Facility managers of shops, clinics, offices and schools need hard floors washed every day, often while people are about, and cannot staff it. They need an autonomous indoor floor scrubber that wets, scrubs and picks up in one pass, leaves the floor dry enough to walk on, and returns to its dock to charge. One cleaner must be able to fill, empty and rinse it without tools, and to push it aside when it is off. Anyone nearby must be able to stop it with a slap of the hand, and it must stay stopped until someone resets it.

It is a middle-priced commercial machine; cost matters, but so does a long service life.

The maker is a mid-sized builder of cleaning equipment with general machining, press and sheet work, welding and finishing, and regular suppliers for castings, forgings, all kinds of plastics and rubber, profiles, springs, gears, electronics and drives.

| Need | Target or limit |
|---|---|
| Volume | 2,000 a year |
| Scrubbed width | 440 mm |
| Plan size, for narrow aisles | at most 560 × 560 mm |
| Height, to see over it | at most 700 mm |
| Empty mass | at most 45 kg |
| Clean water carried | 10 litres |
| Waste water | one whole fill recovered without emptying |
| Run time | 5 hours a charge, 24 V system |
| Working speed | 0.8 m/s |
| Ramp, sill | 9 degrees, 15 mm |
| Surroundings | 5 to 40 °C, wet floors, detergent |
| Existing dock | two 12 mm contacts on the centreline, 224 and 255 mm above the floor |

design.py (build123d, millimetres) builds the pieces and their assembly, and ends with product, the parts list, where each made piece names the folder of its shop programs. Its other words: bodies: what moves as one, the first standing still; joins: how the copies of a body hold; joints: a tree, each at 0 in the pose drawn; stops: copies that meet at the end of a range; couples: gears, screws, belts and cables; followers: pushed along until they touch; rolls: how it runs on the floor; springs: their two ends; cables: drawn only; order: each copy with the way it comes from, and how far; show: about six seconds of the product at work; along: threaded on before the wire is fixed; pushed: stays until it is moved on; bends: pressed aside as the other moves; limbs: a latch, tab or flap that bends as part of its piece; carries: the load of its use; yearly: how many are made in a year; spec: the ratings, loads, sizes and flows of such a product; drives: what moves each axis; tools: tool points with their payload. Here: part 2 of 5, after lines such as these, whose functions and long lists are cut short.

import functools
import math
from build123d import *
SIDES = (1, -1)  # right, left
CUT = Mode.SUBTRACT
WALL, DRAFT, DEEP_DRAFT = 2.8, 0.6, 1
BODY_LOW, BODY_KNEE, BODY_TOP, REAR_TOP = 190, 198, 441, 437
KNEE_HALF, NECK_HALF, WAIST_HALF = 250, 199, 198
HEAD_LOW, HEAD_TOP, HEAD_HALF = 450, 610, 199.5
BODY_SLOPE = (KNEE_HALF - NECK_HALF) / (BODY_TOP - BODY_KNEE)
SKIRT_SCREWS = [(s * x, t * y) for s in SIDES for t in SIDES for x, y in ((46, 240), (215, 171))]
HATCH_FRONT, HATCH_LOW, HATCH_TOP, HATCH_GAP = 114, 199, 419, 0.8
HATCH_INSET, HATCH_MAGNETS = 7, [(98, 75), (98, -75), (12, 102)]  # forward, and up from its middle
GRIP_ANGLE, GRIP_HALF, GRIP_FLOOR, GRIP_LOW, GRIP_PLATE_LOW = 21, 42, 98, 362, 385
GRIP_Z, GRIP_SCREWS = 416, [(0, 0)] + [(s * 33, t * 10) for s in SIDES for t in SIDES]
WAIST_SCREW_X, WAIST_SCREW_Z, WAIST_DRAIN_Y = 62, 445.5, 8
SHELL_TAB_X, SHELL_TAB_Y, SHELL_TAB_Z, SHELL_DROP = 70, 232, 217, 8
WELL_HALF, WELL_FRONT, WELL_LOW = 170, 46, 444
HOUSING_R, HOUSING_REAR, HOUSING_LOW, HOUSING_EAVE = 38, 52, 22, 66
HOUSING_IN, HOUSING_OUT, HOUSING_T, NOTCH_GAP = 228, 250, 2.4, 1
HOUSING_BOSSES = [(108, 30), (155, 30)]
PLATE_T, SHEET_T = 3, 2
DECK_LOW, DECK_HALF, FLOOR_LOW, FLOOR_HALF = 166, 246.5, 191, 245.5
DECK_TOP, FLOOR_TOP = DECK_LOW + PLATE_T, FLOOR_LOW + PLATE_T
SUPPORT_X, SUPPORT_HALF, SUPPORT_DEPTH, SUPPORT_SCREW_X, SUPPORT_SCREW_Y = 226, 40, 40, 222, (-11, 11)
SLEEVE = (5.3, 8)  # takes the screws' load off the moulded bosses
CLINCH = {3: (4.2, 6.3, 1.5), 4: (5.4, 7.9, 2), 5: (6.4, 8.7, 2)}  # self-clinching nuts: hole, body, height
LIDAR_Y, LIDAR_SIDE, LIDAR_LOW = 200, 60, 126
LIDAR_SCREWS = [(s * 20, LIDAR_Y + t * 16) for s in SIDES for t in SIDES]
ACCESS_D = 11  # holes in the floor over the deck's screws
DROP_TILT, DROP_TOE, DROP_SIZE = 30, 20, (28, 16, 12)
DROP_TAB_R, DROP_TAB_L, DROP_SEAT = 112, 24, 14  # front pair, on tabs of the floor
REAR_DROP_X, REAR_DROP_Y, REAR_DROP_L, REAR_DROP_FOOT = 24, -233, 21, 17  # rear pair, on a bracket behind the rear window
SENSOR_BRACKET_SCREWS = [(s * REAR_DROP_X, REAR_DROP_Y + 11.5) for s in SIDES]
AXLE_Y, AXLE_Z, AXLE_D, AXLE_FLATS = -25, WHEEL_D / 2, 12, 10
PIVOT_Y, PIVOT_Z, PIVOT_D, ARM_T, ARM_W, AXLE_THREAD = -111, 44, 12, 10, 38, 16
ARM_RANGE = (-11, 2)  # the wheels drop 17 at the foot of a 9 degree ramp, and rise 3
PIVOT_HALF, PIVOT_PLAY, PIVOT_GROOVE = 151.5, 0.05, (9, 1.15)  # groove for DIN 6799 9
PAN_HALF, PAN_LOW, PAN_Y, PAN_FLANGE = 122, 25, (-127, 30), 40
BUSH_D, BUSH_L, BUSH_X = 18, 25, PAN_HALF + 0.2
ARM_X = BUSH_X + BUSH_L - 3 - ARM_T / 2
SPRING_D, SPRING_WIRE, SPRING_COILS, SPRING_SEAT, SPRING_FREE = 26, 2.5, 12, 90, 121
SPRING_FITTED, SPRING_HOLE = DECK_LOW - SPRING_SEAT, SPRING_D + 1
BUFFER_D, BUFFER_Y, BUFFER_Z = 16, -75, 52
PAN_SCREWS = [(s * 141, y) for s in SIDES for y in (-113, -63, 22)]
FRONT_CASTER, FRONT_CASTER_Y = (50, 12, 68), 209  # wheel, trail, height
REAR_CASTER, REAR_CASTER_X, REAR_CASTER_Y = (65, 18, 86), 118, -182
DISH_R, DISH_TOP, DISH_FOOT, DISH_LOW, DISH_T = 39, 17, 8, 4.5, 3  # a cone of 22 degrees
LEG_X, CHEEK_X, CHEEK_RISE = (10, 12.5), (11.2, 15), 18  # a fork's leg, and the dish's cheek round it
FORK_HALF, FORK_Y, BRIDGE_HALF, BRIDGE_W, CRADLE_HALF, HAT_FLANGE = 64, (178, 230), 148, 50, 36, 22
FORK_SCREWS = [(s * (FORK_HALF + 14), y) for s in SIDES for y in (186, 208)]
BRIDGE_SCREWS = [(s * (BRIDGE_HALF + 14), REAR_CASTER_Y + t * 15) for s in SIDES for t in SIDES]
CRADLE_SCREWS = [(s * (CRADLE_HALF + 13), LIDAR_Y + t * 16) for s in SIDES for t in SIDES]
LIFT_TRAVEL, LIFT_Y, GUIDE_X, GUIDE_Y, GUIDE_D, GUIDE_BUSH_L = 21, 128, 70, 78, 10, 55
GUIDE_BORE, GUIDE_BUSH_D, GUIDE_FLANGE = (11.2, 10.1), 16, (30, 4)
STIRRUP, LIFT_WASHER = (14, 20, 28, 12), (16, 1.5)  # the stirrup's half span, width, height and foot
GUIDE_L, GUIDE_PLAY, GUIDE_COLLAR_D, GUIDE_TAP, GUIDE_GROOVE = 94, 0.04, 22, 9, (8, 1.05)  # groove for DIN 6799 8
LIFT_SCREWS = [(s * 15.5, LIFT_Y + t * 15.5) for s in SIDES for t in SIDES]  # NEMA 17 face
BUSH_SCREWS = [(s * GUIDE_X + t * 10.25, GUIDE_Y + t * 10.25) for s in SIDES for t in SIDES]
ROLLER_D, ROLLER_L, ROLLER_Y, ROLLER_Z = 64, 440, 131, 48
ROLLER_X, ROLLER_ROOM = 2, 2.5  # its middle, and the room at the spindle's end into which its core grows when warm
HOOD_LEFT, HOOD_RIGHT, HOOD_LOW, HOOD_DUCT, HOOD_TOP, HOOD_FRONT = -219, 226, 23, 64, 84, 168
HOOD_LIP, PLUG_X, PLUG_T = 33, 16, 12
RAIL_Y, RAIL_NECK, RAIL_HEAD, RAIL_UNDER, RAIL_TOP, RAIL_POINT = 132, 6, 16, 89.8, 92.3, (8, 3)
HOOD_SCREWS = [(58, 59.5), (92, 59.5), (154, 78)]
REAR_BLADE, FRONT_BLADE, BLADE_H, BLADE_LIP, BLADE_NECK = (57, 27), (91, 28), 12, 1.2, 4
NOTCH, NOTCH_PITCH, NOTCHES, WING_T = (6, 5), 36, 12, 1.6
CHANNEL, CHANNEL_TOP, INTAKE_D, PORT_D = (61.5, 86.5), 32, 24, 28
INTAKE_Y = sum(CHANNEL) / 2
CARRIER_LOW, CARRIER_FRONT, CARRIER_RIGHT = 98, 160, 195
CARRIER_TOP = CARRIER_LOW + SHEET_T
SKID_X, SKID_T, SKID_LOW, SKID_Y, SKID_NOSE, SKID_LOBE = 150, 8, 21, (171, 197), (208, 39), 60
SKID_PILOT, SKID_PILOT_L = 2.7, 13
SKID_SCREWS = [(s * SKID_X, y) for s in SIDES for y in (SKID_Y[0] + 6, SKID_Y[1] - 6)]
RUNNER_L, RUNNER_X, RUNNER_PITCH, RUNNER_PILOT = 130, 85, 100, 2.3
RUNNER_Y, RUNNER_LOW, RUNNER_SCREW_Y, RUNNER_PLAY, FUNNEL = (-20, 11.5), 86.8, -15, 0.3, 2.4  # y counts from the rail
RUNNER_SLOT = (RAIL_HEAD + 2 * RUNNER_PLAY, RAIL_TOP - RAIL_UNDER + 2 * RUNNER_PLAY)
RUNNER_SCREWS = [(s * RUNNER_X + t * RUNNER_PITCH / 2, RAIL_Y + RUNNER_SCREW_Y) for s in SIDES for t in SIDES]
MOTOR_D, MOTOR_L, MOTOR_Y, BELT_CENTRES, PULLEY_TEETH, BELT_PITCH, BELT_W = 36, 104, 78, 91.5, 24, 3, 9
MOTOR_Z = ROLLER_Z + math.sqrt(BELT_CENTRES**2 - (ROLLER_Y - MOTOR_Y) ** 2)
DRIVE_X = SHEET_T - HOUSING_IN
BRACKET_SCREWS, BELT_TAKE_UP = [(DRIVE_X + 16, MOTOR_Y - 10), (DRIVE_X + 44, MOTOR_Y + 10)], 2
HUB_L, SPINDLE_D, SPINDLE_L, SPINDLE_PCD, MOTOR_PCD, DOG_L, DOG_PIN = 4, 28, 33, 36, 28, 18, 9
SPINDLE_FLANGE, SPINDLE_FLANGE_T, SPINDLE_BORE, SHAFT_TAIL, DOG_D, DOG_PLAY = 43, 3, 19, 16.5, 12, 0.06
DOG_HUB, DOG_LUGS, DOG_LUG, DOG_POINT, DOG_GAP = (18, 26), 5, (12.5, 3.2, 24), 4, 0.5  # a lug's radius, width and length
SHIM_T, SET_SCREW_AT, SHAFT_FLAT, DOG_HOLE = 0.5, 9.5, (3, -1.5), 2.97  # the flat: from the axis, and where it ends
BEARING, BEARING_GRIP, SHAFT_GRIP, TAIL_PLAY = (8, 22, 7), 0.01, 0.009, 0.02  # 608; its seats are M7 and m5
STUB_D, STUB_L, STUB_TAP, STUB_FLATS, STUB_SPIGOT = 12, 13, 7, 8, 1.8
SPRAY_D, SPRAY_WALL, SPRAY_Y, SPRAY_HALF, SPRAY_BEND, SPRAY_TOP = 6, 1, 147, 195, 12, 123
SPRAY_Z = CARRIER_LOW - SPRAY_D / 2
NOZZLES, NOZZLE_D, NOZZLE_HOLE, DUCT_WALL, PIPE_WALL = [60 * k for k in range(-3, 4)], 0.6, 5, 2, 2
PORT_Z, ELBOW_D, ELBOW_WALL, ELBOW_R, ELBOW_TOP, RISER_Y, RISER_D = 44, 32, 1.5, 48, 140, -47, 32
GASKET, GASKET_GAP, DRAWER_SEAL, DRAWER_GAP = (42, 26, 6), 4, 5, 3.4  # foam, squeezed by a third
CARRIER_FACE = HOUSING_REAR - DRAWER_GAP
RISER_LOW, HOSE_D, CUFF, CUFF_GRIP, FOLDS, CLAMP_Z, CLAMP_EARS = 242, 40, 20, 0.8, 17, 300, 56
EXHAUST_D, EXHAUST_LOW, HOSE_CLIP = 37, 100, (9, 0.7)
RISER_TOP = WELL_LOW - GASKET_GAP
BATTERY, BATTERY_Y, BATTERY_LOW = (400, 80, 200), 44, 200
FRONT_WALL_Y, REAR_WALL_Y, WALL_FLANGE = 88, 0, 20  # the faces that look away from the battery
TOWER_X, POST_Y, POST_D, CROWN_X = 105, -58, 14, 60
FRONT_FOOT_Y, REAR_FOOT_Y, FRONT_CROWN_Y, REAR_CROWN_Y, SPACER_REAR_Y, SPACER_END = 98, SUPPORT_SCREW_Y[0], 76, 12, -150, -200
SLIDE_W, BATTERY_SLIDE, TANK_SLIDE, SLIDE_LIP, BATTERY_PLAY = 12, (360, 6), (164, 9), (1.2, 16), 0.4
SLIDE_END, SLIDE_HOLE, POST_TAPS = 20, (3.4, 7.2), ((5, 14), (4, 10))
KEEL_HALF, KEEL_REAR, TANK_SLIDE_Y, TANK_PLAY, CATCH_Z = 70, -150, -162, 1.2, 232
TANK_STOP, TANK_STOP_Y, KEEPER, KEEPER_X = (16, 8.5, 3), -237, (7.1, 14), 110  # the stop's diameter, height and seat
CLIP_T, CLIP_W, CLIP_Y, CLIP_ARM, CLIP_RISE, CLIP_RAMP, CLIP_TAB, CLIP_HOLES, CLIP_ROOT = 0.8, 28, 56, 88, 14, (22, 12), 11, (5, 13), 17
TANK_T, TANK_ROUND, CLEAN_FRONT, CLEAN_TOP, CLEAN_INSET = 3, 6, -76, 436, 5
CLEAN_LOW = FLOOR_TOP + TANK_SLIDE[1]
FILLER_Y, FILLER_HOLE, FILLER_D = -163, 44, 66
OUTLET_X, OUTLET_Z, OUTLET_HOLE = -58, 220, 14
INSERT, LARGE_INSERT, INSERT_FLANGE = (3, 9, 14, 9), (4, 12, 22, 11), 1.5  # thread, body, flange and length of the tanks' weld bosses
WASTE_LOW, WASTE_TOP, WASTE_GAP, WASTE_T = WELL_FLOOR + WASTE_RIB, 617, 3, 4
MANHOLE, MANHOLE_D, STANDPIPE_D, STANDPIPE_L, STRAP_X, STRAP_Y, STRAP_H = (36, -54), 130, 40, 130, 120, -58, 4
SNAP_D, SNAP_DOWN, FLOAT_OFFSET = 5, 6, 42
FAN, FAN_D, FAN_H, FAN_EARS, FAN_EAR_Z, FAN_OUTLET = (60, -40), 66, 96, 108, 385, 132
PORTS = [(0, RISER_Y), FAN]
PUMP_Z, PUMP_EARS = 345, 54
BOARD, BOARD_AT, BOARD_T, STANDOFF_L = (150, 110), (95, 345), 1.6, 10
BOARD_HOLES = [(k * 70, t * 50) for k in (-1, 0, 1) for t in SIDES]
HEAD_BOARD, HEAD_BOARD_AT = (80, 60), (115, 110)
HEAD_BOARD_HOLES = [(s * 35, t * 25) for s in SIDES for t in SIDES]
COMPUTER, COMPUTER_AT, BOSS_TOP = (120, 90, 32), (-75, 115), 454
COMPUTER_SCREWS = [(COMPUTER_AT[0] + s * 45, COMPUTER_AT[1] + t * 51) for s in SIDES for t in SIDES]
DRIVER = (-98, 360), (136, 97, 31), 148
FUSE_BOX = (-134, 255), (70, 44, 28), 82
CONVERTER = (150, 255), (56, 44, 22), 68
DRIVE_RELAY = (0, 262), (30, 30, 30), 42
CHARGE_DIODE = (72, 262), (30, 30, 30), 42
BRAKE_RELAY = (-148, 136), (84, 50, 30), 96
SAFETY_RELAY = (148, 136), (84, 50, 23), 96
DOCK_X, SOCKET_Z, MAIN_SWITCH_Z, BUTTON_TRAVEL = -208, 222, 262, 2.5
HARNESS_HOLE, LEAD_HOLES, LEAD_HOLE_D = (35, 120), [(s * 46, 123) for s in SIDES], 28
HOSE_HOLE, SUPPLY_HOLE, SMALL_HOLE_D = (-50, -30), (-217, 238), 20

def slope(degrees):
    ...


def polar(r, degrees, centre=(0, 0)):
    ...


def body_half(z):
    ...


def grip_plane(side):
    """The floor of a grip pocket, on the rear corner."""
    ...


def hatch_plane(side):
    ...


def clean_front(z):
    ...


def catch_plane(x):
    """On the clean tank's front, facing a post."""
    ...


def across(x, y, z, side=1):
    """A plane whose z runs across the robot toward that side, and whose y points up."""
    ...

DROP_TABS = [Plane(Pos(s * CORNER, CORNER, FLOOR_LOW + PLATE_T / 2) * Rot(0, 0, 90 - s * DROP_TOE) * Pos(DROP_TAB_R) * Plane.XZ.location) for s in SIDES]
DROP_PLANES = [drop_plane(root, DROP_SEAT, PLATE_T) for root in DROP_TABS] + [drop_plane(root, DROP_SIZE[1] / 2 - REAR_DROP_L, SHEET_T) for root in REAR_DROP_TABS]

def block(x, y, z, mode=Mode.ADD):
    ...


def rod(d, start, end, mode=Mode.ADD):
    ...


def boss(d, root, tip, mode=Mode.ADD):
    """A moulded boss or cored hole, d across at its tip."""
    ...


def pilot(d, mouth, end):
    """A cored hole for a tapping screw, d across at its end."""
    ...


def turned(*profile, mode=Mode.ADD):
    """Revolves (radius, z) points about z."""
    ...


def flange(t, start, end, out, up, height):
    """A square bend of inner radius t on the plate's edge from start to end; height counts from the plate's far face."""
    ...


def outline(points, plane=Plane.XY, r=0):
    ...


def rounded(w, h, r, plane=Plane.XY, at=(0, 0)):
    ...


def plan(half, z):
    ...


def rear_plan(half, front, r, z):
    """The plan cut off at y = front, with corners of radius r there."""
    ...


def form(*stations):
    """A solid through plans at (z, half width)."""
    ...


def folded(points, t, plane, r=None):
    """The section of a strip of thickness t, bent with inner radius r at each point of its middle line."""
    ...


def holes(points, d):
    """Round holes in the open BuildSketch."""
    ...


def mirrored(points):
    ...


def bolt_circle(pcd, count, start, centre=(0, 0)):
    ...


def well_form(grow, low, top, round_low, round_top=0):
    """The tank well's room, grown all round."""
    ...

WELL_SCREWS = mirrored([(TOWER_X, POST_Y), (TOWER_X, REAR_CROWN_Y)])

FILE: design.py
def make_waist():
    """The dark waist strip is the rim of the head's floor."""
    inner = WAIST_HALF - 3.5
    with BuildPart() as part:
        add(form((BODY_TOP, WAIST_HALF - 0.1), (HEAD_LOW, WAIST_HALF)))
        add(form((HEAD_LOW, HEAD_HALF - WALL - 0.2), (HEAD_LOW + 3, HEAD_HALF - WALL - 0.5)))  # lip in the head shell
        add(form((WELL_LOW, inner - 0.1), (HEAD_LOW + 3, inner + 0.05)), mode=CUT)
        for x, y in COMPUTER_SCREWS + [(HEAD_BOARD_AT[0] + u, HEAD_BOARD_AT[1] + v) for u, v in HEAD_BOARD_HOLES]:
            boss(6, (x, y, WELL_LOW), (x, y, BOSS_TOP))
            pilot(2.1, (x, y, BOSS_TOP), (x, y, WELL_LOW))
        with BuildSketch(Plane.XY.offset(BODY_TOP)):
            with Locations(*PORTS):
                Circle(GASKET[0] / 2 + 1)
            with Locations(*WELL_SCREWS, *mirrored([(CROWN_X, FRONT_CROWN_Y)])):
                Circle(2.25)
            with Locations(HARNESS_HOLE):
                RectangleRounded(36, 50, 10)
            with Locations(*mirrored([(WAIST_SCREW_X, inner - 5.1)])):
                Rectangle(7.4, 10)
        extrude(amount=WELL_LOW - BODY_TOP, mode=CUT)
        for s in SIDES:
            rod(3.2, (s * WAIST_SCREW_X, inner - 1, WAIST_SCREW_Z), (s * WAIST_SCREW_X, HEAD_HALF, WAIST_SCREW_Z), CUT)
            rod(3.2, (s * (inner - 1), WAIST_DRAIN_Y, WAIST_SCREW_Z), (s * HEAD_HALF, WAIST_DRAIN_Y, WAIST_SCREW_Z), CUT)  # drain
    return part.part


# Chassis but for the deck

TOWER_SCREWS = mirrored([(TOWER_X, FRONT_FOOT_Y), (TOWER_X, REAR_FOOT_Y), (SUPPORT_SCREW_X, REAR_FOOT_Y)])
FLOOR_SCREWS = mirrored([(TOWER_X, SPACER_REAR_Y), (SUPPORT_SCREW_X, SUPPORT_SCREW_Y[1])])
POSTS = mirrored([(TOWER_X, POST_Y)])
GUIDES = mirrored([(GUIDE_X, GUIDE_Y)])
CLIP_X = BATTERY[0] / 2 + BATTERY_PLAY + CLIP_T / 2 - CLIP_ARM
CLIP_SCREWS = [(CLIP_X + x, CLIP_Y) for x in CLIP_HOLES]
BATTERY_SLIDES = [(0, BATTERY_Y + t * (BATTERY[1] / 2 + BATTERY_PLAY - SLIDE_W / 2)) for t in SIDES]
TANK_SLIDES = mirrored([(KEEL_HALF + TANK_PLAY + SLIDE_W / 2, TANK_SLIDE_Y)])
SPRING_SEATS = mirrored([(ARM_X, AXLE_Y)])
FRONT_CROWN_SCREWS, REAR_CROWN_SCREWS = mirrored([(CROWN_X, FRONT_CROWN_Y)]), mirrored([(TOWER_X, REAR_CROWN_Y)])
BATTERY_SLIDE_SCREWS = [(x + t * (BATTERY_SLIDE[0] / 2 - SLIDE_END), y) for x, y in BATTERY_SLIDES for t in SIDES]
TANK_SLIDE_SCREWS = [(x, y + t * (TANK_SLIDE[0] / 2 - SLIDE_END)) for x, y in TANK_SLIDES for t in SIDES]
DOCK_SCREWS = [(DOCK_X + 14, BATTERY_Y + t * 14) for t in SIDES]
FLOOR_NUTS = CLIP_SCREWS + DOCK_SCREWS + BATTERY_SLIDE_SCREWS + TANK_SLIDE_SCREWS + [(0, TANK_STOP_Y)]
COUPLING_SCREWS = [(OUTLET_X + t * 9, CLEAN_FRONT + 20) for t in SIDES]


def ears(unit):
    (x, z), _, pitch = unit
    return [(x + s * pitch / 2, z) for s in SIDES]


FLOOR_STUDS = ears(BRAKE_RELAY) + ears(SAFETY_RELAY)


def make_deck():
    """The chassis plate; its top is the floor of the lidar slot."""
    with BuildPart() as part:
        with BuildSketch(Plane.XY.offset(DECK_LOW)):
            add(plan(DECK_HALF, 0))
            add(rounded(LIDAR_SIDE + 2, LIDAR_SIDE + 2, 5, at=(0, LIDAR_Y)), mode=CUT)
            add(rounded(186, 220, 25, at=(0, -50)), mode=CUT)  # for suction pipe, leads and exhaust air
            holes(SKIRT_SCREWS, 3.8)
            holes(PAN_SCREWS + FORK_SCREWS + BRIDGE_SCREWS + GUIDES + POSTS + SPRING_SEATS, 5.5)
            holes(CRADLE_SCREWS, 4.5)
            holes(LIFT_SCREWS + SENSOR_BRACKET_SCREWS, 3.4)
            holes([(0, LIFT_Y)], 22.5)
            holes(LEAD_HOLES, LEAD_HOLE_D)
            holes(TOWER_SCREWS + FLOOR_SCREWS, CLINCH[5][0])
        extrude(amount=PLATE_T)
    return part.part


def hat(half, brim, low, t, y):
    """A hat section that hangs under the deck, from y[0] to y[1]."""
    x, top = half - t / 2, DECK_LOW - t / 2
    line = [(-half - brim, top), (-x, top), (-x, low + t / 2), (x, low + t / 2), (x, top), (half + brim, top)]
    extrude(folded(line, t, Plane.XZ.offset(-y[0])), y[1] - y[0], dir=(0, 1, 0))


def upright_holes(points, d, low, top):
    with BuildSketch(Plane.XY.offset(low)) as sketch:
        with Locations(*points):
            Circle(d / 2)
    extrude(sketch.sketch, top - low, mode=CUT)


def cross_holes(points, d, left, right):
    with BuildSketch(Plane.YZ.offset(left)) as sketch:
        with Locations(*points):
            Circle(d / 2)
    extrude(sketch.sketch, right - left, mode=CUT)


def make_base_pan():
    """Carries two like shafts: the wheel arms swing on one, and stop on the other. The springs drop in through its brims, and the deck compresses them."""
    with BuildPart() as part:
        hat(PAN_HALF, PAN_FLANGE, PAN_LOW, PLATE_T, PAN_Y)
        upright_holes(PAN_SCREWS, CLINCH[5][0], DECK_LOW - PLATE_T, DECK_LOW)
        upright_holes(SPRING_SEATS, SPRING_HOLE, DECK_LOW - PLATE_T, DECK_LOW)
        upright_holes(POSTS, 11, PAN_LOW, PAN_LOW + PLATE_T)
        cross_holes([(PIVOT_Y, PIVOT_Z), (BUFFER_Y, BUFFER_Z)], PIVOT_D + 0.2, -PAN_HALF, PAN_HALF)
        for w, h, at in ((32, 46, (AXLE_Y + 1, AXLE_Z - 7)), (110, 42, (-52, 128))):
            extrude(rounded(w, h, 10, Plane.YZ, at), PAN_HALF, both=True, mode=CUT)
        extrude(rounded(ELBOW_D + 14, 170, 15, Plane.XY.offset(PAN_LOW), (0, PAN_Y[1])), PLATE_T, mode=CUT)
    return part.part


def make_front_caster_bracket():
    with BuildPart() as part:
        hat(FORK_HALF, HAT_FLANGE, FRONT_CASTER[2], PLATE_T, FORK_Y)
        upright_holes(FORK_SCREWS, CLINCH[5][0], DECK_LOW - PLATE_T, DECK_LOW)
        upright_holes([(0, FRONT_CASTER_Y)], 8.4, FRONT_CASTER[2], DECK_LOW)
        cross_holes([(sum(FORK_Y) / 2, 112)], 26, -FORK_HALF, FORK_HALF)
    return part.part


def make_rear_caster_bridge():
    with BuildPart() as part:
        hat(BRIDGE_HALF, HAT_FLANGE, REAR_CASTER[2], PLATE_T, (REAR_CASTER_Y - BRIDGE_W / 2, REAR_CASTER_Y + BRIDGE_W / 2))
        upright_holes(BRIDGE_SCREWS, CLINCH[5][0], DECK_LOW - PLATE_T, DECK_LOW)
        upright_holes(mirrored([(REAR_CASTER_X, REAR_CASTER_Y)]), 8.4, REAR_CASTER[2], DECK_LOW)
    return part.part


def make_lidar_cradle():
    with BuildPart() as part:
        hat(CRADLE_HALF, HAT_FLANGE, LIDAR_LOW - SHEET_T, SHEET_T, (LIDAR_Y - 24, LIDAR_Y + 24))
        upright_holes(CRADLE_SCREWS, CLINCH[4][0], DECK_LOW - SHEET_T, DECK_LOW)
        upright_holes(LIDAR_SCREWS, 3.4, LIDAR_LOW - SHEET_T, LIDAR_LOW)
    return part.part


def make_sensor_bracket():
    """Hangs under the deck, and aims the rear drop sensors through the rear window."""
    root = across(0, REAR_DROP_Y, DECK_LOW - SHEET_T / 2, -1)
    with BuildPart() as part:
        extrude(folded([(-REAR_DROP_FOOT, 0), (0, 0), polar(-REAR_DROP_L, 90 - DROP_TILT)], SHEET_T, root), REAR_DROP_X + DROP_SIZE[0] / 2, both=True)
        upright_holes(SENSOR_BRACKET_SCREWS, CLINCH[3][0], DECK_LOW - SHEET_T, DECK_LOW)
        drop_holes(DROP_PLANES[2:], SHEET_T)
    return part.part


def drop_holes(planes, t):
    for plane in planes:
        for s in SIDES:
            rod(3.4, *(plane.from_local_coords((s * 10, 0, z)) for z in (0, t)), CUT)


def caster_leg(d, trail, high):
    """Side view of a fork's leg, from its top front corner; z = 0 is the floor."""
    return [(12, high - 12.1), (-13, high - 12.1), (-trail - 7, d / 2 - 6), (-trail + 7, d / 2 - 6)]


def dish_line(lift):
    return [(0, DISH_LOW + lift), (DISH_FOOT, DISH_LOW + lift), (DISH_R - lift * slope(DEEP_DRAFT), DISH_TOP + lift)]


def dish_moulding(d, trail, high):
    """Swivels with its caster, and slides up a 15 mm sill until the wheel has only 4.5 to climb. The fork's legs stand in its two cheeks; z = 0 is the floor."""
    head, _, _, toe = caster_leg(d, trail, high)
    top, (inner, outer) = d / 2 + CHEEK_RISE, CHEEK_X
    knee = toe[0] + (head[0] - toe[0]) * (top - toe[1]) / (head[1] - toe[1])
    with BuildPart() as part:
        for s in SIDES:
            extrude(rounded(outer - inner, 2 * DISH_R, 1, Plane.XY.offset(DISH_LOW), (s * (inner + outer) / 2, 0)), top, taper=DRAFT)
        side = [(-trail - 9, 0), (-trail - 7, d / 2 + 7), (knee - 4, top), (knee + 5, top), (DISH_R - 4, DISH_TOP + 1), (DISH_R - 4, 0)]
        extrude(outline(side, Plane.YZ), outer, both=True, mode=Mode.INTERSECT)
        turned(*dish_line(DISH_T / 2), (DISH_R, high), (0, high), mode=Mode.INTERSECT)
        with BuildPart(mode=CUT):
            extrude(rounded(2 * LEG_X[1], 4 * DISH_R, 1, Plane.XY.offset(toe[1])), top, taper=-DRAFT)
            extrude(outline([head, (-DISH_R, head[1]), (-DISH_R, toe[1]), toe], Plane.YZ), outer, both=True, mode=Mode.INTERSECT)
        turned(*dish_line(0), *reversed(dish_line(DISH_T)))
        extrude(rounded(2 * LEG_X[0], 2 * DISH_R, 2, Plane.XY.offset(DISH_LOW), (0, DISH_FOOT - DISH_R)), DISH_TOP + DISH_T, taper=-DRAFT, mode=CUT)
    return part.part


def caster_dish(d, trail, high):
    with BuildPart() as part:
        add(dish_moulding(d, trail, high))
        cross_holes([(-trail, d / 2)], 4.5, -DISH_R, DISH_R)
    return part.part


def make_front_dish():
    return caster_dish(*FRONT_CASTER)


def make_rear_dish():
    return caster_dish(*REAR_CASTER)


def make_wheel_arm():
    """In the plane y, z about its pivot; the tongue stands in the spring."""
    axle, stop = (AXLE_Y - PIVOT_Y, AXLE_Z - PIVOT_Z), (BUFFER_Y - PIVOT_Y, BUFFER_Z - PIVOT_Z)
    seat = SPRING_SEAT - PIVOT_Z
    with BuildPart() as part:
        with BuildSketch():
            SlotCenterPoint((axle[0] / 2, axle[1] / 2), axle, ARM_W)
            with Locations(axle):
                Rectangle(30, seat - axle[1], align=(Align.CENTER, Align.MIN))
            with Locations((axle[0], seat)):
                RectangleRounded(16, 28, 3)
            with BuildSketch(mode=CUT):
                with Locations(axle):
                    Circle(AXLE_D / 2 + 0.1)
                    Rectangle(AXLE_FLATS + 0.2, 20, mode=Mode.INTERSECT)
            with BuildLine(mode=Mode.PRIVATE):
                swing = CenterArc((0, 0), math.hypot(*stop), math.degrees(math.atan2(stop[1], stop[0])) - ARM_RANGE[1], ARM_RANGE[1] - ARM_RANGE[0])
            SlotArc(swing, BUFFER_D + 0.2, mode=CUT)
            Circle(BUSH_D / 2, mode=CUT)
        extrude(amount=ARM_T / 2, both=True)
    return part.part


def shaft_line(end, d, z, groove_d, width):
    """The profile of a shaft from its circlip groove at z to its chamfered end."""
    return [(d / 2, z), (groove_d / 2, z), (groove_d / 2, z + width), (d / 2, z + width), (d / 2, end - 0.8), (d / 2 - 0.8, end), (0, end)]


PIVOT_CLIP = BUSH_X + BUSH_L + 0.2


def make_pivot_shaft():
    half = shaft_line(PIVOT_HALF, PIVOT_D - PIVOT_PLAY, PIVOT_CLIP, *PIVOT_GROOVE)
    with BuildPart() as part:
        turned(*((r, -z) for r, z in reversed(half)), *half)
    return part.part


def make_wheel_spring():
    with BuildPart() as part:
        with BuildSketch():
            Circle(SPRING_D / 2)
            Circle(SPRING_D / 2 - SPRING_WIRE, mode=CUT)
        extrude(amount=SPRING_FITTED)
    return part.part


def make_slot_spacer():
    """Walls off the middle of the lidar slot, where pipe and leads cross it; the lidar keeps 245 degrees."""
    high = FLOOR_LOW - DECK_TOP
    right = [(45, SPACER_END), (TOWER_X, SPACER_REAR_Y), (TOWER_X, FRONT_FOOT_Y), (40, LIFT_Y + 33)]
    line = outline(right + [(-x, y) for x, y in reversed(right)], r=10)
    with BuildPart() as part:
        extrude(offset(line, 1.6, mode=Mode.PRIVATE), high, taper=DEEP_DRAFT)
        extrude(offset(line, -1.6, mode=Mode.PRIVATE), high, taper=-DEEP_DRAFT, mode=CUT)
        for x, y in mirrored([(TOWER_X, y) for y in (FRONT_FOOT_Y, REAR_FOOT_Y, POST_Y, SPACER_REAR_Y)]):
            boss(SLEEVE[1] + 5, (x, y, 0), (x, y, high))
            boss(SLEEVE[1] + 0.2, (x, y, high), (x, y, 0), CUT)
    return part.part


def make_floor():
    """The upper body's floor; the front shell hangs in the keyholes of two tabs, and two more aim the front drop sensors through the lidar slot."""
    edge = SHELL_TAB_Y - 2 * PLATE_T
    with BuildPart() as part:
        with BuildSketch(Plane.XY.offset(FLOOR_LOW)):
            add(plan(FLOOR_HALF, 0))
            holes(TOWER_SCREWS + FLOOR_SCREWS + POSTS, 5.5)
            holes(FLOOR_NUTS, CLINCH[3][0])
            holes(COUPLING_SCREWS, 3.4)
            holes(FLOOR_STUDS, 4)
            holes([(0, RISER_Y)], HOSE_D + 6)
            holes([FAN], EXHAUST_D + 1)
            holes(PAN_SCREWS + FORK_SCREWS + BRIDGE_SCREWS + CRADLE_SCREWS + GUIDES + SENSOR_BRACKET_SCREWS, ACCESS_D)
            for x, y in SKIRT_SCREWS:
                SlotCenterPoint((1.04 * x, 1.04 * y), (x, y), ACCESS_D, mode=CUT)
            holes(LEAD_HOLES, LEAD_HOLE_D)
            holes([HOSE_HOLE], SMALL_HOLE_D)
            add(rounded(46, 54, 4, at=(0, LIFT_Y + 4)), mode=CUT)
            free = CLIP_ARM + CLIP_RAMP[0] + CLIP_TAB + 2 - CLIP_ROOT
            add(rounded(free, CLIP_W + 2, 1, at=(CLIP_X + CLIP_ROOT + free / 2, CLIP_Y)), mode=CUT)
            for s in SIDES:
                add(rounded(28, 60, 1.5, at=(s * SHELL_TAB_X, edge - 4 + 30)), mode=CUT)
                with Locations((s * SHELL_TAB_X, edge - 4)):
                    Rectangle(20, 8)
        extrude(amount=PLATE_T)
        for root in DROP_TABS:
            extrude(rounded(60, DROP_SIZE[0] + 2 * PLATE_T, 1, Plane(root.origin, x_dir=root.x_dir), (30 - 2 * PLATE_T, 0)), PLATE_T, both=True, mode=CUT)
            extrude(folded([(-2 * PLATE_T, 0), (0, 0), polar(DROP_TAB_L, 90 - DROP_TILT)], PLATE_T, root), DROP_SIZE[0] / 2, both=True)
        drop_holes(DROP_PLANES[:2], PLATE_T)
        for s in SIDES:
            x = s * SHELL_TAB_X
            flange(PLATE_T, (x - 10, edge, FLOOR_TOP), (x + 10, edge, FLOOR_TOP), (0, 1, 0), (0, 0, 1), SHELL_TAB_Z + 7 - FLOOR_LOW)
            with BuildSketch(Plane.XZ.offset(-SHELL_TAB_Y)):
                with Locations((x, SHELL_TAB_Z - SHELL_DROP / 2)):
                    SlotCenterToCenter(SHELL_DROP, 4, rotation=90)
                with Locations((x, SHELL_TAB_Z - SHELL_DROP)):
                    Circle(3.8)
            extrude(amount=PLATE_T, mode=CUT)
    return part.part


PANEL_STUDS = [p for unit in (DRIVER, FUSE_BOX, CONVERTER, DRIVE_RELAY, CHARGE_DIODE) for p in ears(unit)]
BAY_STUDS = ears(((FAN[0], FAN_EAR_Z), 0, FAN_EARS)) + ears(((OUTLET_X, PUMP_Z), 0, PUMP_EARS)) + ears(((0, CLAMP_Z), 0, CLAMP_EARS))
KEEPERS = mirrored([(KEEPER_X, BATTERY_LOW + BATTERY[2] + 1 + KEEPER[0] / 2)])  # they stand over the battery, and hold it down
STANDOFFS = [(BOARD_AT[0] + u, BOARD_AT[1] + v) for u, v in BOARD_HOLES]
WALL_LOW, WALL_TOP = FLOOR_TOP + 2 * SHEET_T, BODY_TOP - 2 * SHEET_T
TRUNK, TRUNK_HOLE = (40, 18), (-25, 421)
FLANGE_INSET, MAGNET_TAB = HATCH_INSET + 2 * SHEET_T * math.hypot(1, BODY_SLOPE), (403, 416)  # where the flanges for the hatches' magnets begin


def bulkhead_outline(*stations):
    """Through (z, inset from the body's skin)."""
    right = [(body_half(z) - inset, z) for z, inset in stations]
    return right + [(-x, z) for x, z in reversed(right)]


def make_front_bulkhead():
    """Front wall of the battery bay and panel for the electrics; the hatches' magnets hold on its side flanges."""
    near, far = FRONT_WALL_Y, FRONT_WALL_Y - SHEET_T
    with BuildPart() as part:
        with BuildSketch(Plane.XZ.offset(-near)):
            add(outline(bulkhead_outline((WALL_LOW, FLANGE_INSET), (WALL_TOP, FLANGE_INSET))))
            holes(PANEL_STUDS, 4)
            holes(STANDOFFS, 4.2)
            holes(KEEPERS, KEEPER[0])
            holes([SUPPLY_HOLE], SMALL_HOLE_D)
            add(rounded(*TRUNK, 99, at=TRUNK_HOLE), mode=CUT)
            for x, z in (DRIVER[0], BOARD_AT):
                add(rounded(100, 64, 10, at=(x, z)), mode=CUT)
        extrude(amount=SHEET_T)
        flange(SHEET_T, (-TOWER_X - 15, near, WALL_LOW), (TOWER_X + 15, near, WALL_LOW), (0, 0, -1), (0, 1, 0), WALL_FLANGE)
        flange(SHEET_T, (-TOWER_X - 60, far, WALL_TOP), (TOWER_X + 60, far, WALL_TOP), (0, 0, 1), (0, -1, 0), WALL_FLANGE)
        for s in SIDES:
            low, top = ((s * (body_half(z) - FLANGE_INSET), near, z) for z in (HATCH_LOW + 16, HATCH_TOP - 16))
            flange(SHEET_T, low, top, hatch_plane(s).z_dir, (0, 1, 0), WALL_FLANGE)
        upright_holes(mirrored([(TOWER_X, FRONT_FOOT_Y)]), 5.5, FLOOR_TOP, WALL_LOW)
        upright_holes(FRONT_CROWN_SCREWS, CLINCH[4][0], WALL_TOP, BODY_TOP)
    return part.part


def make_rear_bulkhead():
    """Rear wall of the battery bay; carries fan, riser and pump, backs the hatches' rear edges, and has a tab for their third magnets."""
    near, far = REAR_WALL_Y, REAR_WALL_Y + SHEET_T
    with BuildPart() as part:
        with BuildSketch(Plane.XZ.offset(-far)):
            step = MAGNET_TAB[0] - 3 * SHEET_T
            add(outline(bulkhead_outline((WALL_LOW, WALL + 0.5), (step, WALL + 0.5), (step, FLANGE_INSET), (WALL_TOP, FLANGE_INSET))))
            holes(BAY_STUDS, 4)
            holes(KEEPERS, KEEPER[0])
            add(rounded(*TRUNK, 99, at=TRUNK_HOLE), mode=CUT)
            for x, z, w, h in ((155, 315, 58, 170), (-155, 315, 58, 170), (0, 250, 180, 60)):
                add(rounded(w, h, 12, at=(x, z)), mode=CUT)
        extrude(amount=SHEET_T)
        flange(SHEET_T, (-SUPPORT_SCREW_X - 12, near, WALL_LOW), (SUPPORT_SCREW_X + 12, near, WALL_LOW), (0, 0, -1), (0, -1, 0), WALL_FLANGE)
        flange(SHEET_T, (-TOWER_X - 80, far, WALL_TOP), (TOWER_X + 80, far, WALL_TOP), (0, 0, 1), (0, 1, 0), WALL_FLANGE)
        for s in SIDES:
            flange(SHEET_T, *((s * (body_half(z) - FLANGE_INSET), far, z) for z in MAGNET_TAB), hatch_plane(s).z_dir, (0, 1, 0), WALL_FLANGE)
        upright_holes(mirrored([(TOWER_X, REAR_FOOT_Y), (SUPPORT_SCREW_X, REAR_FOOT_Y)]), 5.5, FLOOR_TOP, WALL_LOW)
        upright_holes(REAR_CROWN_SCREWS, CLINCH[4][0], WALL_TOP, BODY_TOP)
    return part.part


def tapped_end(d, depth, z, way):
    """A blind tapped hole in the end face at z, with its tapping drill's hole beyond."""
    core = d - {4: 0.7, 5: 0.8}[d]
    turned((0, z), (d / 2, z), (d / 2, z + way * depth), (core / 2, z + way * depth), (core / 2, z + way * (depth + 3)), (0, z + way * (depth + 3 + 0.3 * core)), mode=CUT)


POST_L = BODY_TOP - FLOOR_TOP
POST_CATCH = Plane(Pos(0, -POST_Y, -FLOOR_TOP) * catch_plane(0).location)
POST_GAP = -POST_CATCH.origin.Y - POST_D / 2


def make_post():
    """Carries the head; the cross hole takes the stud of a tank magnet."""
    with BuildPart() as part:
        rod(POST_D, (0, 0, 0), (0, 0, POST_L))
        rod(4, POST_CATCH.origin, POST_CATCH.offset(30).origin, CUT)
        tapped_end(*POST_TAPS[0], 0, 1)
        tapped_end(*POST_TAPS[1], POST_L, -1)
    return part.part


def battery_slide_section():
    """Its lip guides the battery's side."""
    half, high, (t, lip) = SLIDE_W / 2, BATTERY_SLIDE[1], SLIDE_LIP
    return outline([(-half, 0), (half + t, 0), (half + t, lip), (half, lip), (half, high), (-half, high)])


def slide_strip(section, length, high):
    with BuildPart() as part:
        extrude(Plane.YZ * section, length / 2, both=True)
        with Locations(*((s * (length / 2 - SLIDE_END), 0, high) for s in SIDES)):
            CounterSinkHole(SLIDE_HOLE[0] / 2, SLIDE_HOLE[1] / 2, counter_sink_angle=90)
    return part.part


def make_battery_slide():
    return slide_strip(battery_slide_section(), *BATTERY_SLIDE)


def make_tank_slide():
    half, high = SLIDE_W / 2, TANK_SLIDE[1]
    return slide_strip(outline([(-half, 0), (half, 0), (half, high), (-half, high)]), *TANK_SLIDE)


def make_spring_clip():
    """The battery rides in over its ramp, and its square hook clicks up behind it; about 8 N on the thumb tab let the battery go."""
    z, (run, fall) = CLIP_T / 2, CLIP_RAMP
    tab = z + CLIP_RISE - fall
    line = [(0, z), (CLIP_ARM, z), (CLIP_ARM, z + CLIP_RISE), (CLIP_ARM + run, tab), (CLIP_ARM + run + CLIP_TAB, tab)]
    with BuildPart() as part:
        extrude(folded(line, CLIP_T, Plane.XZ, 4 * CLIP_T), CLIP_W / 2, both=True)
        upright_holes([(x, 0) for x in CLIP_HOLES], 3.4, 0, CLIP_T)
    return part.part


def make_battery_bracket():
    """Ends the battery's travel; carries its socket and the main switch."""
    x, z = DOCK_X - SHEET_T / 2, FLOOR_TOP + SHEET_T / 2
    with BuildPart() as part:
        extrude(folded([(x + 24, z), (x, z), (x, MAIN_SWITCH_Z + 16)], SHEET_T, Plane.XZ.offset(-BATTERY_Y)), 28, both=True)
        upright_holes(DOCK_SCREWS, 3.4, FLOOR_TOP, FLOOR_TOP + SHEET_T)
        cross_holes([(BATTERY_Y + t * 18, z) for t in SIDES for z in (SOCKET_Z, MAIN_SWITCH_Z)], 3.4, x - 2, x + 2)
        extrude(rounded(24, 16, 2, Plane.YZ.offset(x), (BATTERY_Y, SOCKET_Z)), 2, both=True, mode=CUT)
    return part.part

# Scrubbing module


def make_carrier():
    """Floats on the two guide rods. Its rear leg takes the suction elbow, its left leg the roller's spindle; the motor's bracket slides in two slots and sets the belt."""
    left, rear, drop = DRIVE_X + SHEET_T, CARRIER_FACE + SHEET_T, CARRIER_TOP - HOOD_LOW
    with BuildPart() as part:
        with BuildSketch(Plane.XY.offset(CARRIER_LOW)):
            add(outline([(left, rear), (CARRIER_RIGHT - 60, rear), (CARRIER_RIGHT, rear + 60), (CARRIER_RIGHT, CARRIER_FRONT), (left, CARRIER_FRONT)]))
            with Locations(*mirrored([(SKID_X, CARRIER_FRONT)])):
                RectangleRounded(SKID_LOBE, 2 * (SKID_Y[1] + 1 - CARRIER_FRONT), 12)
            holes(GUIDES, GUIDE_D + 2.5)
            holes(BUSH_SCREWS, 4.5)
            holes(RUNNER_SCREWS, 3.2)
            holes(SKID_SCREWS, 3.8)
            holes([(0, LIFT_Y)], LIFT_WASHER[0] + 2)
            with Locations(*BRACKET_SCREWS):
                SlotCenterToCenter(2 * BELT_TAKE_UP, 4.3, rotation=90, mode=CUT)
            add(rounded(18, SPRAY_D + 1, 9, at=(-SPRAY_HALF - SPRAY_BEND + 5, SPRAY_Y)), mode=CUT)
        extrude(amount=SHEET_T)
        flange(SHEET_T, (-28, rear, CARRIER_LOW), (28, rear, CARRIER_LOW), (0, -1, 0), (0, 0, -1), drop)
        flange(SHEET_T, (left, MOTOR_Y + 24, CARRIER_LOW), (left, CARRIER_FRONT, CARRIER_LOW), (-1, 0, 0), (0, 0, -1), drop)
        rod(ELBOW_D + 0.2, (0, CARRIER_FACE, PORT_Z), (0, CARRIER_FACE - SHEET_T, PORT_Z), CUT)
        for points, d in (([(ROLLER_Y, ROLLER_Z)], 19), (SPINDLE_SCREWS, 3.4), (HOUSING_BOSSES, 3.2)):
            cross_holes(points, d, -HOUSING_IN, DRIVE_X)
    return part.part


def make_motor_bracket():
    """Pulled back until the belt is taut, and then screwed tight from below."""
    x, z = DRIVE_X - SHEET_T / 2, CARRIER_TOP + SHEET_T / 2
    with BuildPart() as part:
        extrude(folded([(BRACKET_SCREWS[1][0] + 12, z), (x, z), (x, CARRIER_TOP + 44)], SHEET_T, Plane.XZ.offset(-MOTOR_Y)), 21, both=True)
        upright_holes(BRACKET_SCREWS, CLINCH[4][0], CARRIER_TOP, CARRIER_TOP + SHEET_T)
        for points, d in (([(MOTOR_Y, MOTOR_Z)], 22.4), (MOTOR_SCREWS, 3.4)):
            cross_holes(points, d, -HOUSING_IN, DRIVE_X)
    return part.part


def make_stirrup():
    """The module hangs by it on the lift rod's washer. At work the rod runs on below it, and the module lies on the floor by its own weight; z = 0 is the carrier."""
    half, width, high, foot = STIRRUP
    x, low, top = half - SHEET_T / 2, SHEET_T / 2, high - SHEET_T / 2
    with BuildPart() as part:
        extrude(folded([(-half - foot, low), (-x, low), (-x, top), (x, top), (x, low), (half + foot, low)], SHEET_T, Plane.XZ), width / 2, both=True)
        upright_holes([(0, 0)], 10, high - SHEET_T, high)
    return part.part


def bush_moulding():
    side, t = GUIDE_FLANGE
    with BuildPart() as part:
        extrude(rounded(side, side, 3), t, taper=DEEP_DRAFT)
        turned((0, t), (GUIDE_BUSH_D / 2 + GUIDE_BUSH_L * slope(DRAFT), t), (GUIDE_BUSH_D / 2, GUIDE_BUSH_L), (0, GUIDE_BUSH_L))
        pilot(GUIDE_D - 1.4, (0, 0, 0), (0, 0, GUIDE_BUSH_L))
        upright_holes([(x - GUIDE_X, y - GUIDE_Y) for x, y in BUSH_SCREWS if x > 0], 4.5, 0, t)
    return part.part


def make_guide_bush():
    """Its bore is broached oblong across the robot, so that the module can tilt with the floor."""
    with BuildPart() as part:
        add(bush_moulding())
        extrude(rounded(*GUIDE_BORE, 99), GUIDE_BUSH_L, mode=CUT)
    return part.part


def skid_blank():
    rear, front = SKID_Y
    with BuildPart() as part:
        extrude(outline([(rear, CARRIER_LOW), (rear, SKID_LOW), (rear + 5, SKID_LOW), SKID_NOSE, (front, CARRIER_LOW)], Plane.YZ, 1.5), SKID_T / 2, both=True)
    return part.part


def make_skid():
    """Runs 3.5 over the floor ahead of the hood, and lifts the module over strips and mat edges."""
    with BuildPart() as part:
        add(skid_blank())
        upright_holes([(0, y) for x, y in SKID_SCREWS if x > 0], SKID_PILOT, CARRIER_LOW - SKID_PILOT_L, CARRIER_LOW)
    return part.part


SPINDLE_HOLES = bolt_circle(SPINDLE_PCD, 3, -90)
SPINDLE_SCREWS = [(ROLLER_Y + y, ROLLER_Z + z) for y, z in SPINDLE_HOLES]
MOTOR_SCREWS = bolt_circle(MOTOR_PCD, 4, 45, (MOTOR_Y, MOTOR_Z))
GUIDE_COLLAR = DECK_LOW - CARRIER_TOP - GUIDE_BUSH_L
GUIDE_CLIP = DECK_LOW - CARRIER_LOW + LIFT_TRAVEL + 1.5


def make_guide_rod():
    """Hangs from the deck at z = 0; its collar ends the lift, and its circlip keeps the module when the lift rod is undone."""
    with BuildPart() as part:
        d, collar = GUIDE_D - GUIDE_PLAY, GUIDE_COLLAR_D / 2
        turned((0, 0), (collar, 0), (collar, GUIDE_COLLAR), (d / 2, GUIDE_COLLAR), *shaft_line(GUIDE_L, d, GUIDE_CLIP, *GUIDE_GROOVE))
        tapped_end(5, GUIDE_TAP, 0, 1)
    return part.part


def tube(d, wall, path):
    with BuildSketch(Plane(path @ 0, z_dir=path % 0)) as ring:
        Circle(d / 2)
        Circle(d / 2 - wall, mode=CUT)
    sweep(ring.sketch, path)


def make_suction_elbow():
    with BuildPart() as part:
        with BuildLine() as path:
            FilletPolyline((0, CARRIER_FACE, PORT_Z), (0, RISER_Y, PORT_Z), (0, RISER_Y, ELBOW_TOP), radius=ELBOW_R)
        tube(ELBOW_D, ELBOW_WALL, path.wire())
    return part.part


def make_spray_bar():
    tail = -SPRAY_HALF - SPRAY_BEND
    with BuildPart() as part:
        with BuildLine() as path:
            FilletPolyline((SPRAY_HALF, SPRAY_Y, SPRAY_Z), (tail, SPRAY_Y, SPRAY_Z), (tail, SPRAY_Y, SPRAY_TOP), radius=SPRAY_BEND)
        tube(SPRAY_D, SPRAY_WALL, path.wire())
        upright_holes([(x, SPRAY_Y) for x in NOZZLES], NOZZLE_D, SPRAY_Z - SPRAY_D, SPRAY_Z)
    return part.part


def runner_section():
    rear, front = RUNNER_Y
    with BuildSketch() as sketch:
        with Locations(((rear + front) / 2, (RUNNER_LOW + CARRIER_LOW) / 2)):
            RectangleRounded(front - rear, CARRIER_LOW - RUNNER_LOW, 0.5)
        with Locations((0, RAIL_UNDER)):
            Rectangle(*RUNNER_SLOT, align=(Align.CENTER, Align.MIN), mode=CUT)
            Rectangle(RAIL_NECK + 2 * RUNNER_PLAY, 10, align=(Align.CENTER, Align.MAX), mode=CUT)
    return sketch.sketch


def make_runner():
    """The drawer's T-rail slides in it; the funnel at its right end takes the rail's point."""
    wide, high = RUNNER_SLOT
    with BuildPart() as part:
        extrude(Plane.YZ * runner_section(), RUNNER_L / 2, both=True)
        extrude(rounded(wide + 2 * FUNNEL, high + 2 * FUNNEL, 99, Plane.YZ.offset(RUNNER_L / 2), (0, RAIL_UNDER + high / 2)), -FUNNEL - 0.5, taper=45, mode=CUT)
        upright_holes(mirrored([(RUNNER_PITCH / 2, RUNNER_SCREW_Y)]), RUNNER_PILOT, RUNNER_LOW, CARRIER_LOW)
    return part.part


HOOD_OUTLINE = [(HOUSING_REAR, HOOD_LOW), (HOOD_FRONT, HOOD_LOW), (HOOD_FRONT, 66), (156, HOOD_TOP), (108, HOOD_TOP), (92, HOOD_DUCT), (HOUSING_REAR, HOOD_DUCT)]


def hood_section():
    """Roller chamber in front, with a high lip. Behind it a low channel between the two blades, narrow so that the air carries the water to its middle,
    and over that a closed box, through which it goes to the port."""
    with BuildSketch() as sketch:
        add(outline(HOOD_OUTLINE, r=1.5))
        add(outline([(96.5, 10), (166, 10), (166, 65.4), (155, 82), (109, 82), (96.5, 66.4)], r=1), mode=CUT)
        with Locations((HOOD_FRONT, HOOD_LIP)):
            Rectangle(10, HOOD_LIP, align=(Align.CENTER, Align.MAX), mode=CUT)
        for (near, far), low, top in ((CHANNEL, 10, CHANNEL_TOP), ((HOUSING_REAR + DUCT_WALL, 94.5), CHANNEL_TOP + DUCT_WALL, HOOD_DUCT - DUCT_WALL)):
            add(outline([(near, low), (far, low), (far, top), (near, top)], r=1), mode=CUT)
        with Locations((RAIL_Y, HOOD_TOP)):
            Rectangle(RAIL_NECK, RAIL_TOP - HOOD_TOP, align=(Align.CENTER, Align.MIN))
        with Locations((RAIL_Y, (RAIL_UNDER + RAIL_TOP) / 2)):
            RectangleRounded(RAIL_HEAD, RAIL_TOP - RAIL_UNDER, 0.6)
        with Locations(*HOOD_SCREWS):  # screw ports
            Circle(3)
            Rectangle(5, 4.3, align=(Align.CENTER, Align.MIN))
            Circle(1.15, mode=CUT)
            Rectangle(1.5, 4, align=(Align.CENTER, Align.MAX), mode=CUT)
        with Locations(REAR_BLADE, FRONT_BLADE):
            Circle(2.1, mode=CUT)
            Rectangle(2.4, 8, align=(Align.CENTER, Align.MAX), mode=CUT)
    return sketch.sketch


def make_hood():
    with BuildPart() as part:
        extrude(Plane.YZ.offset(HOOD_LEFT) * hood_section(), HOOD_RIGHT - HOOD_LEFT)
        rod(PORT_D, (0, HOUSING_REAR, PORT_Z), (0, INTAKE_Y, PORT_Z), CUT)
        upright_holes([(0, INTAKE_Y)], INTAKE_D, HOOD_LOW, CHANNEL_TOP + DUCT_WALL)
        upright_holes([(x, SPRAY_Y) for x in NOZZLES], NOZZLE_HOLE, HOOD_TOP - DUCT_WALL, HOOD_TOP)
        length, tip = RAIL_POINT
        for s in SIDES:  # the rail is pointed, and finds the runners
            corner = [(HOOD_LEFT, RAIL_Y + s * tip / 2), (HOOD_LEFT + length, RAIL_Y + s * RAIL_HEAD / 2), (HOOD_LEFT, RAIL_Y + s * RAIL_HEAD / 2)]
            extrude(outline(corner, Plane.XY.offset(HOOD_TOP)), RAIL_TOP - HOOD_TOP, mode=CUT)
    return part.part


def duct_plug_outline():
    """It fills the hood's box under the two screw ports."""
    (left, z), (right, _), _ = HOOD_SCREWS
    near, far, low, top = HOUSING_REAR + DUCT_WALL - 0.3, 94.8, CHANNEL_TOP + DUCT_WALL - 0.3, HOOD_DUCT - DUCT_WALL + 0.3
    return [(near, low), (far, low), (far, z - 2.5), (right - 2.5, z - 2.5), (right - 2.5, top), (left + 2.5, top), (left + 2.5, z - 2.5), (near, z - 2.5)]


def make_duct_plug():
    """Closed-cell foam; a pair shuts the hood's box off on both sides of the port, so that no sludge lies in it."""
    with BuildPart() as part:
        extrude(outline(duct_plug_outline(), Plane.YZ, 1), PLUG_T)
    return part.part


BLADE_L = HOOD_RIGHT - HOOD_LEFT - 0.4
WING_FACE = Plane((BLADE_L / 2 - WING_T, 0, 0), x_dir=(0, 0, 1), z_dir=(1, slope(DRAFT), 0))


def blade_section():
    with BuildSketch() as sketch:
        Circle(2)
        Rectangle(2, BLADE_NECK, align=(Align.CENTER, Align.MAX))
        Rectangle(BLADE_LIP, BLADE_H, align=(Align.CENTER, Align.MAX))
    return sketch.sketch


def make_rear_blade():
    """Polyurethane of 55 Shore A; its lip folds back under about 10 N and wipes the floor."""
    with BuildPart() as part:
        extrude(Plane.YZ * blade_section(), BLADE_L / 2, both=True)
    return part.part


def make_front_blade():
    """Water and air enter the channel through its notches; a wing at each end shuts the channel as far as the rear blade."""
    (y, z), (near, far) = FRONT_BLADE, CHANNEL
    reach, under = y - REAR_BLADE[0] - BLADE_LIP / 2 - 0.2, HOOD_LOW - z - 0.2
    with BuildPart() as part:
        with BuildSketch(Plane.YZ.offset(BLADE_L / 2)):
            with Locations((0, under)):
                Rectangle(reach, under + BLADE_H - 1, align=Align.MAX)
            with Locations(((near + far) / 2 - y, CHANNEL_TOP - z - 0.1)):
                RectangleRounded(far - near - 0.2, CHANNEL_TOP - HOOD_LOW + 2, 1, align=(Align.CENTER, Align.MAX))
        extrude(amount=-WING_T)
        split(bisect_by=WING_FACE)
        mirror(about=Plane.YZ)
        add(make_rear_blade())
        with BuildSketch(Plane.XZ):
            with Locations((0, -BLADE_H)), GridLocations(NOTCH_PITCH, 0, NOTCHES, 1):
                RectangleRounded(NOTCH[0], 2 * NOTCH[1], 2)
        extrude(amount=BLADE_LIP, both=True, mode=CUT)
    return part.part


def end_plate(more):
    """In the open BuildSketch."""
    add(outline(HOOD_OUTLINE, r=1.5))
    holes(HOOD_SCREWS + more, 3.2)


def make_left_end_plate():
    """Ferritic, for the drawer's magnets. The roller's neck rests in it while the drawer is out; its slots are a little tight on the soft blades, which pull out by hand."""
    near, far = CHANNEL
    with BuildPart() as part:
        with BuildSketch(Plane.YZ):
            end_plate([])
            holes([(ROLLER_Y, ROLLER_Z)], SPINDLE_FLANGE + 1)
            holes([REAR_BLADE, FRONT_BLADE], 3.4)
            with Locations(REAR_BLADE, FRONT_BLADE):
                Rectangle(2.4, 8, align=(Align.CENTER, Align.MAX), mode=CUT)
            with Locations((INTAKE_Y, HOOD_LOW)):
                RectangleRounded(far - near - 1.2, 2 * (CHANNEL_TOP - HOOD_LOW - 0.6), 1, mode=CUT)
        extrude(amount=SHEET_T)
    return part.part


def make_right_end_plate():
    """The idle stub's flats slide up its slot."""
    with BuildPart() as part:
        with BuildSketch(Plane.YZ):
            end_plate(HOUSING_BOSSES)
            with Locations((ROLLER_Y, ROLLER_Z + STUB_D / 2 + 0.1)):
                RectangleRounded(STUB_FLATS + 0.2, ROLLER_Z, 2, align=(Align.CENTER, Align.MAX), mode=CUT)
        extrude(amount=SHEET_T)
    return part.part


def make_spindle():
    """Holds the drive shaft's two 608 bearings, inside the roller's end."""
    r, end, seat, width = SPINDLE_D / 2, SPINDLE_L, (BEARING[1] - BEARING_GRIP) / 2, BEARING[2]
    with BuildPart() as part:
        turned((0, 0), (SPINDLE_FLANGE / 2, 0), (SPINDLE_FLANGE / 2, SPINDLE_FLANGE_T), (r, SPINDLE_FLANGE_T), (r, end - 1), (r - 1, end), (0, end))
        rod(SPINDLE_BORE, (0, 0, 0), (0, 0, end), CUT)
        for z, way in ((0, 1), (end, -1)):
            turned((0, z), (seat + 0.4, z), (seat, z + 0.4 * way), (seat, z + width * way), (0, z + width * way), mode=CUT)
        upright_holes(SPINDLE_HOLES, 3, 0, SPINDLE_FLANGE_T)
    return part.part


def make_drive_shaft():
    """z = 0 is the spindle's flange; the pulley's set screw bears on its flat, and its head carries the dog."""
    tail, r, head, end = (BEARING[0] - TAIL_PLAY) / 2, (BEARING[0] + SHAFT_GRIP) / 2, (DOG_D - DOG_PLAY) / 2, SPINDLE_L + DOG_L
    with BuildPart() as part:
        turned((0, -SHAFT_TAIL), (tail - 0.5, -SHAFT_TAIL), (tail, 0.5 - SHAFT_TAIL), (tail, -SHIM_T), (r, 0), (r, SPINDLE_L), (head, SPINDLE_L), (head, end - 2), (head - 2, end), (0, end))
        block((-r, r), (SHAFT_FLAT[0], r), (-SHAFT_TAIL, SHAFT_FLAT[1]), CUT)
        rod(DOG_HOLE, (-DOG_D, 0, SPINDLE_L + DOG_PIN), (DOG_D, 0, SPINDLE_L + DOG_PIN), CUT)
    return part.part


DOG_ANGLES = [18 + 360 * k / DOG_LUGS for k in range(DOG_LUGS)]


def dog_moulding():
    """Its hub has a flat each side of every lug; the drill for the pin starts square on one."""
    (d, length), (reach, width, lug) = DOG_HUB, DOG_LUG
    root, tip = width / 2, width / 2 - (lug - DOG_POINT) * slope(DRAFT)
    with BuildPart() as part:
        for angle in DOG_ANGLES:
            plane = Plane(Rot(0, 0, angle) * Plane.YZ.location)
            extrude(outline([(-root, 0), (root, 0), (tip, lug - DOG_POINT), (0.3, lug), (-0.3, lug), (-tip, lug - DOG_POINT)], plane), reach + 1)
        with BuildSketch():
            RegularPolygon(reach, DOG_LUGS, major_radius=False, rotation=DOG_ANGLES[0] + 180)
        extrude(amount=length, taper=DRAFT, mode=Mode.INTERSECT)
        with BuildSketch():
            RegularPolygon(d / 2, 2 * DOG_LUGS, rotation=DOG_ANGLES[0])
        extrude(amount=length, taper=DRAFT)
        chamfer(part.edges().group_by(Axis.Z)[-1], 1.4)
        pilot(DOG_D - 1.2, (0, 0, 0), (0, 0, length))
    return part.part


def make_drive_dog():
    """Pinned on the drive shaft; its pointed lugs turn the roller into line at any angle."""
    with BuildPart() as part:
        add(dog_moulding())
        upright_holes([(0, 0)], DOG_D, 0, DOG_HUB[1])
        cross_holes([(0, DOG_PIN - DOG_GAP)], 3, -DOG_HUB[0], DOG_HUB[0])
    return part.part


ROLLER_LEFT, ROLLER_RIGHT = ROLLER_X - ROLLER_L / 2, ROLLER_X + ROLLER_L / 2
STUB_COLLAR = HOOD_RIGHT - ROLLER_RIGHT


def make_idle_stub():
    """Its flats keep it from turning in the end plate. With the thumb screw out, behind the right twist cap, the roller drops from the drawer; a spare roller comes with bearing and stub."""
    r = (BEARING[0] + SHAFT_GRIP) / 2
    with BuildPart() as part:
        turned((0, -STUB_SPIGOT), (STUB_D / 2, -STUB_SPIGOT), (STUB_D / 2, STUB_COLLAR), (r, STUB_COLLAR), (r, STUB_L - 0.5), (r - 0.5, STUB_L), (0, STUB_L))
        for s in SIDES:
            block((s * STUB_FLATS / 2, s * STUB_D), (-STUB_D, STUB_D), (-STUB_SPIGOT, 0), CUT)
        tapped_end(4, STUB_TAP, -STUB_SPIGOT, 1)
    return part.part


def make_port_gasket():
    """Closed-cell EPDM foam, between the tank well and the riser or the fan."""
    with BuildPart() as part:
        with BuildSketch():
            Circle(GASKET[0] / 2)
            Circle(GASKET[1] / 2, mode=CUT)
        extrude(amount=GASKET[2])
    return part.part


def pipe(d, length):
    with BuildPart() as part:
        with BuildSketch():
            Circle(d / 2)
            Circle(d / 2 - PIPE_WALL, mode=CUT)
        extrude(amount=length)
    return part.part


def make_riser():
    return pipe(RISER_D, RISER_TOP - RISER_LOW)


def make_standpipe():
    """Baffle or float snaps into its two holes."""
    with BuildPart() as part:
        add(pipe(STANDPIPE_D, STANDPIPE_L))
        cross_holes([(0, STANDPIPE_L - SNAP_DOWN)], SNAP_D, -STANDPIPE_D, STANDPIPE_D)
    return part.part


# Tanks


@functools.cache
def clean_form(inset):
    """The clean tank's outside, or with inset its room; flat shoulders lie against the grip pockets."""
    low, top, r = CLEAN_LOW + inset, CLEAN_TOP - inset, TANK_ROUND - inset
    with BuildPart() as part:
        loft([rear_plan(body_half(z) - CLEAN_INSET - inset, clean_front(z) - inset, 0, z) for z in (low, top)], ruled=True)
        step = GRIP_LOW - GRIP_Z - WALL - 4
        for s in SIDES:
            plane = grip_plane(s).offset(-WALL - INSERT_FLANGE)
            corners = [(step, 0), (80, 0), (80, 60), (step - 20, 60)]
            shoulder = offset(outline(corners, Plane(plane.origin, x_dir=plane.y_dir, z_dir=plane.x_dir), 4), inset, mode=Mode.PRIVATE)
            extrude(shoulder, 120, both=True, mode=CUT)
        level = lambda e: any(all(abs(v.Z - z) < 0.01 for v in e.vertices()) for z in (low, top))
        fillet(part.edges().filter_by(lambda e: level(e) or all(abs(v.Y + inset - clean_front(v.Z)) < 0.01 for v in e.vertices())), r)
        extrude(rounded(2 * (KEEL_HALF - inset), CLEAN_FRONT - 10 - KEEL_REAR - 2 * inset, 8 - inset, Plane.XY.offset(low), (0, (CLEAN_FRONT - 10 + KEEL_REAR) / 2)), BATTERY_LOW - CLEAN_LOW)
        if inset:
            fillet(part.faces().filter_by(Plane.XY).sort_by(Axis.Z)[1].inner_wires()[0].edges(), inset - 0.1)
    return part.part


def make_clean_tank():
    """Holds 11.6 litres to the brim, of which the pump reaches more than 10."""
    with BuildPart() as part:
        add(clean_form(0))
        add(clean_form(TANK_T), mode=CUT)
        upright_holes([(0, FILLER_Y)], FILLER_HOLE, CLEAN_TOP - TANK_T, CLEAN_TOP)
        rod(OUTLET_HOLE, (OUTLET_X, CLEAN_FRONT, OUTLET_Z), (OUTLET_X, CLEAN_FRONT - 5, OUTLET_Z), CUT)
        for s in SIDES:
            rod(LARGE_INSERT[1], *(catch_plane(s * TOWER_X).offset(z).origin for z in (1, -TANK_T - 1)), CUT)
            for x, y in GRIP_SCREWS:
                rod(INSERT[1], *(grip_plane(s).from_local_coords((x, y, -WALL - z)) for z in (0, INSERT[3])), CUT)
    return part.part


@functools.cache
def waste_form(inset):
    return well_form(-WASTE_GAP - inset, WASTE_LOW + inset, WASTE_TOP - inset, TANK_ROUND - inset, TANK_ROUND - inset)
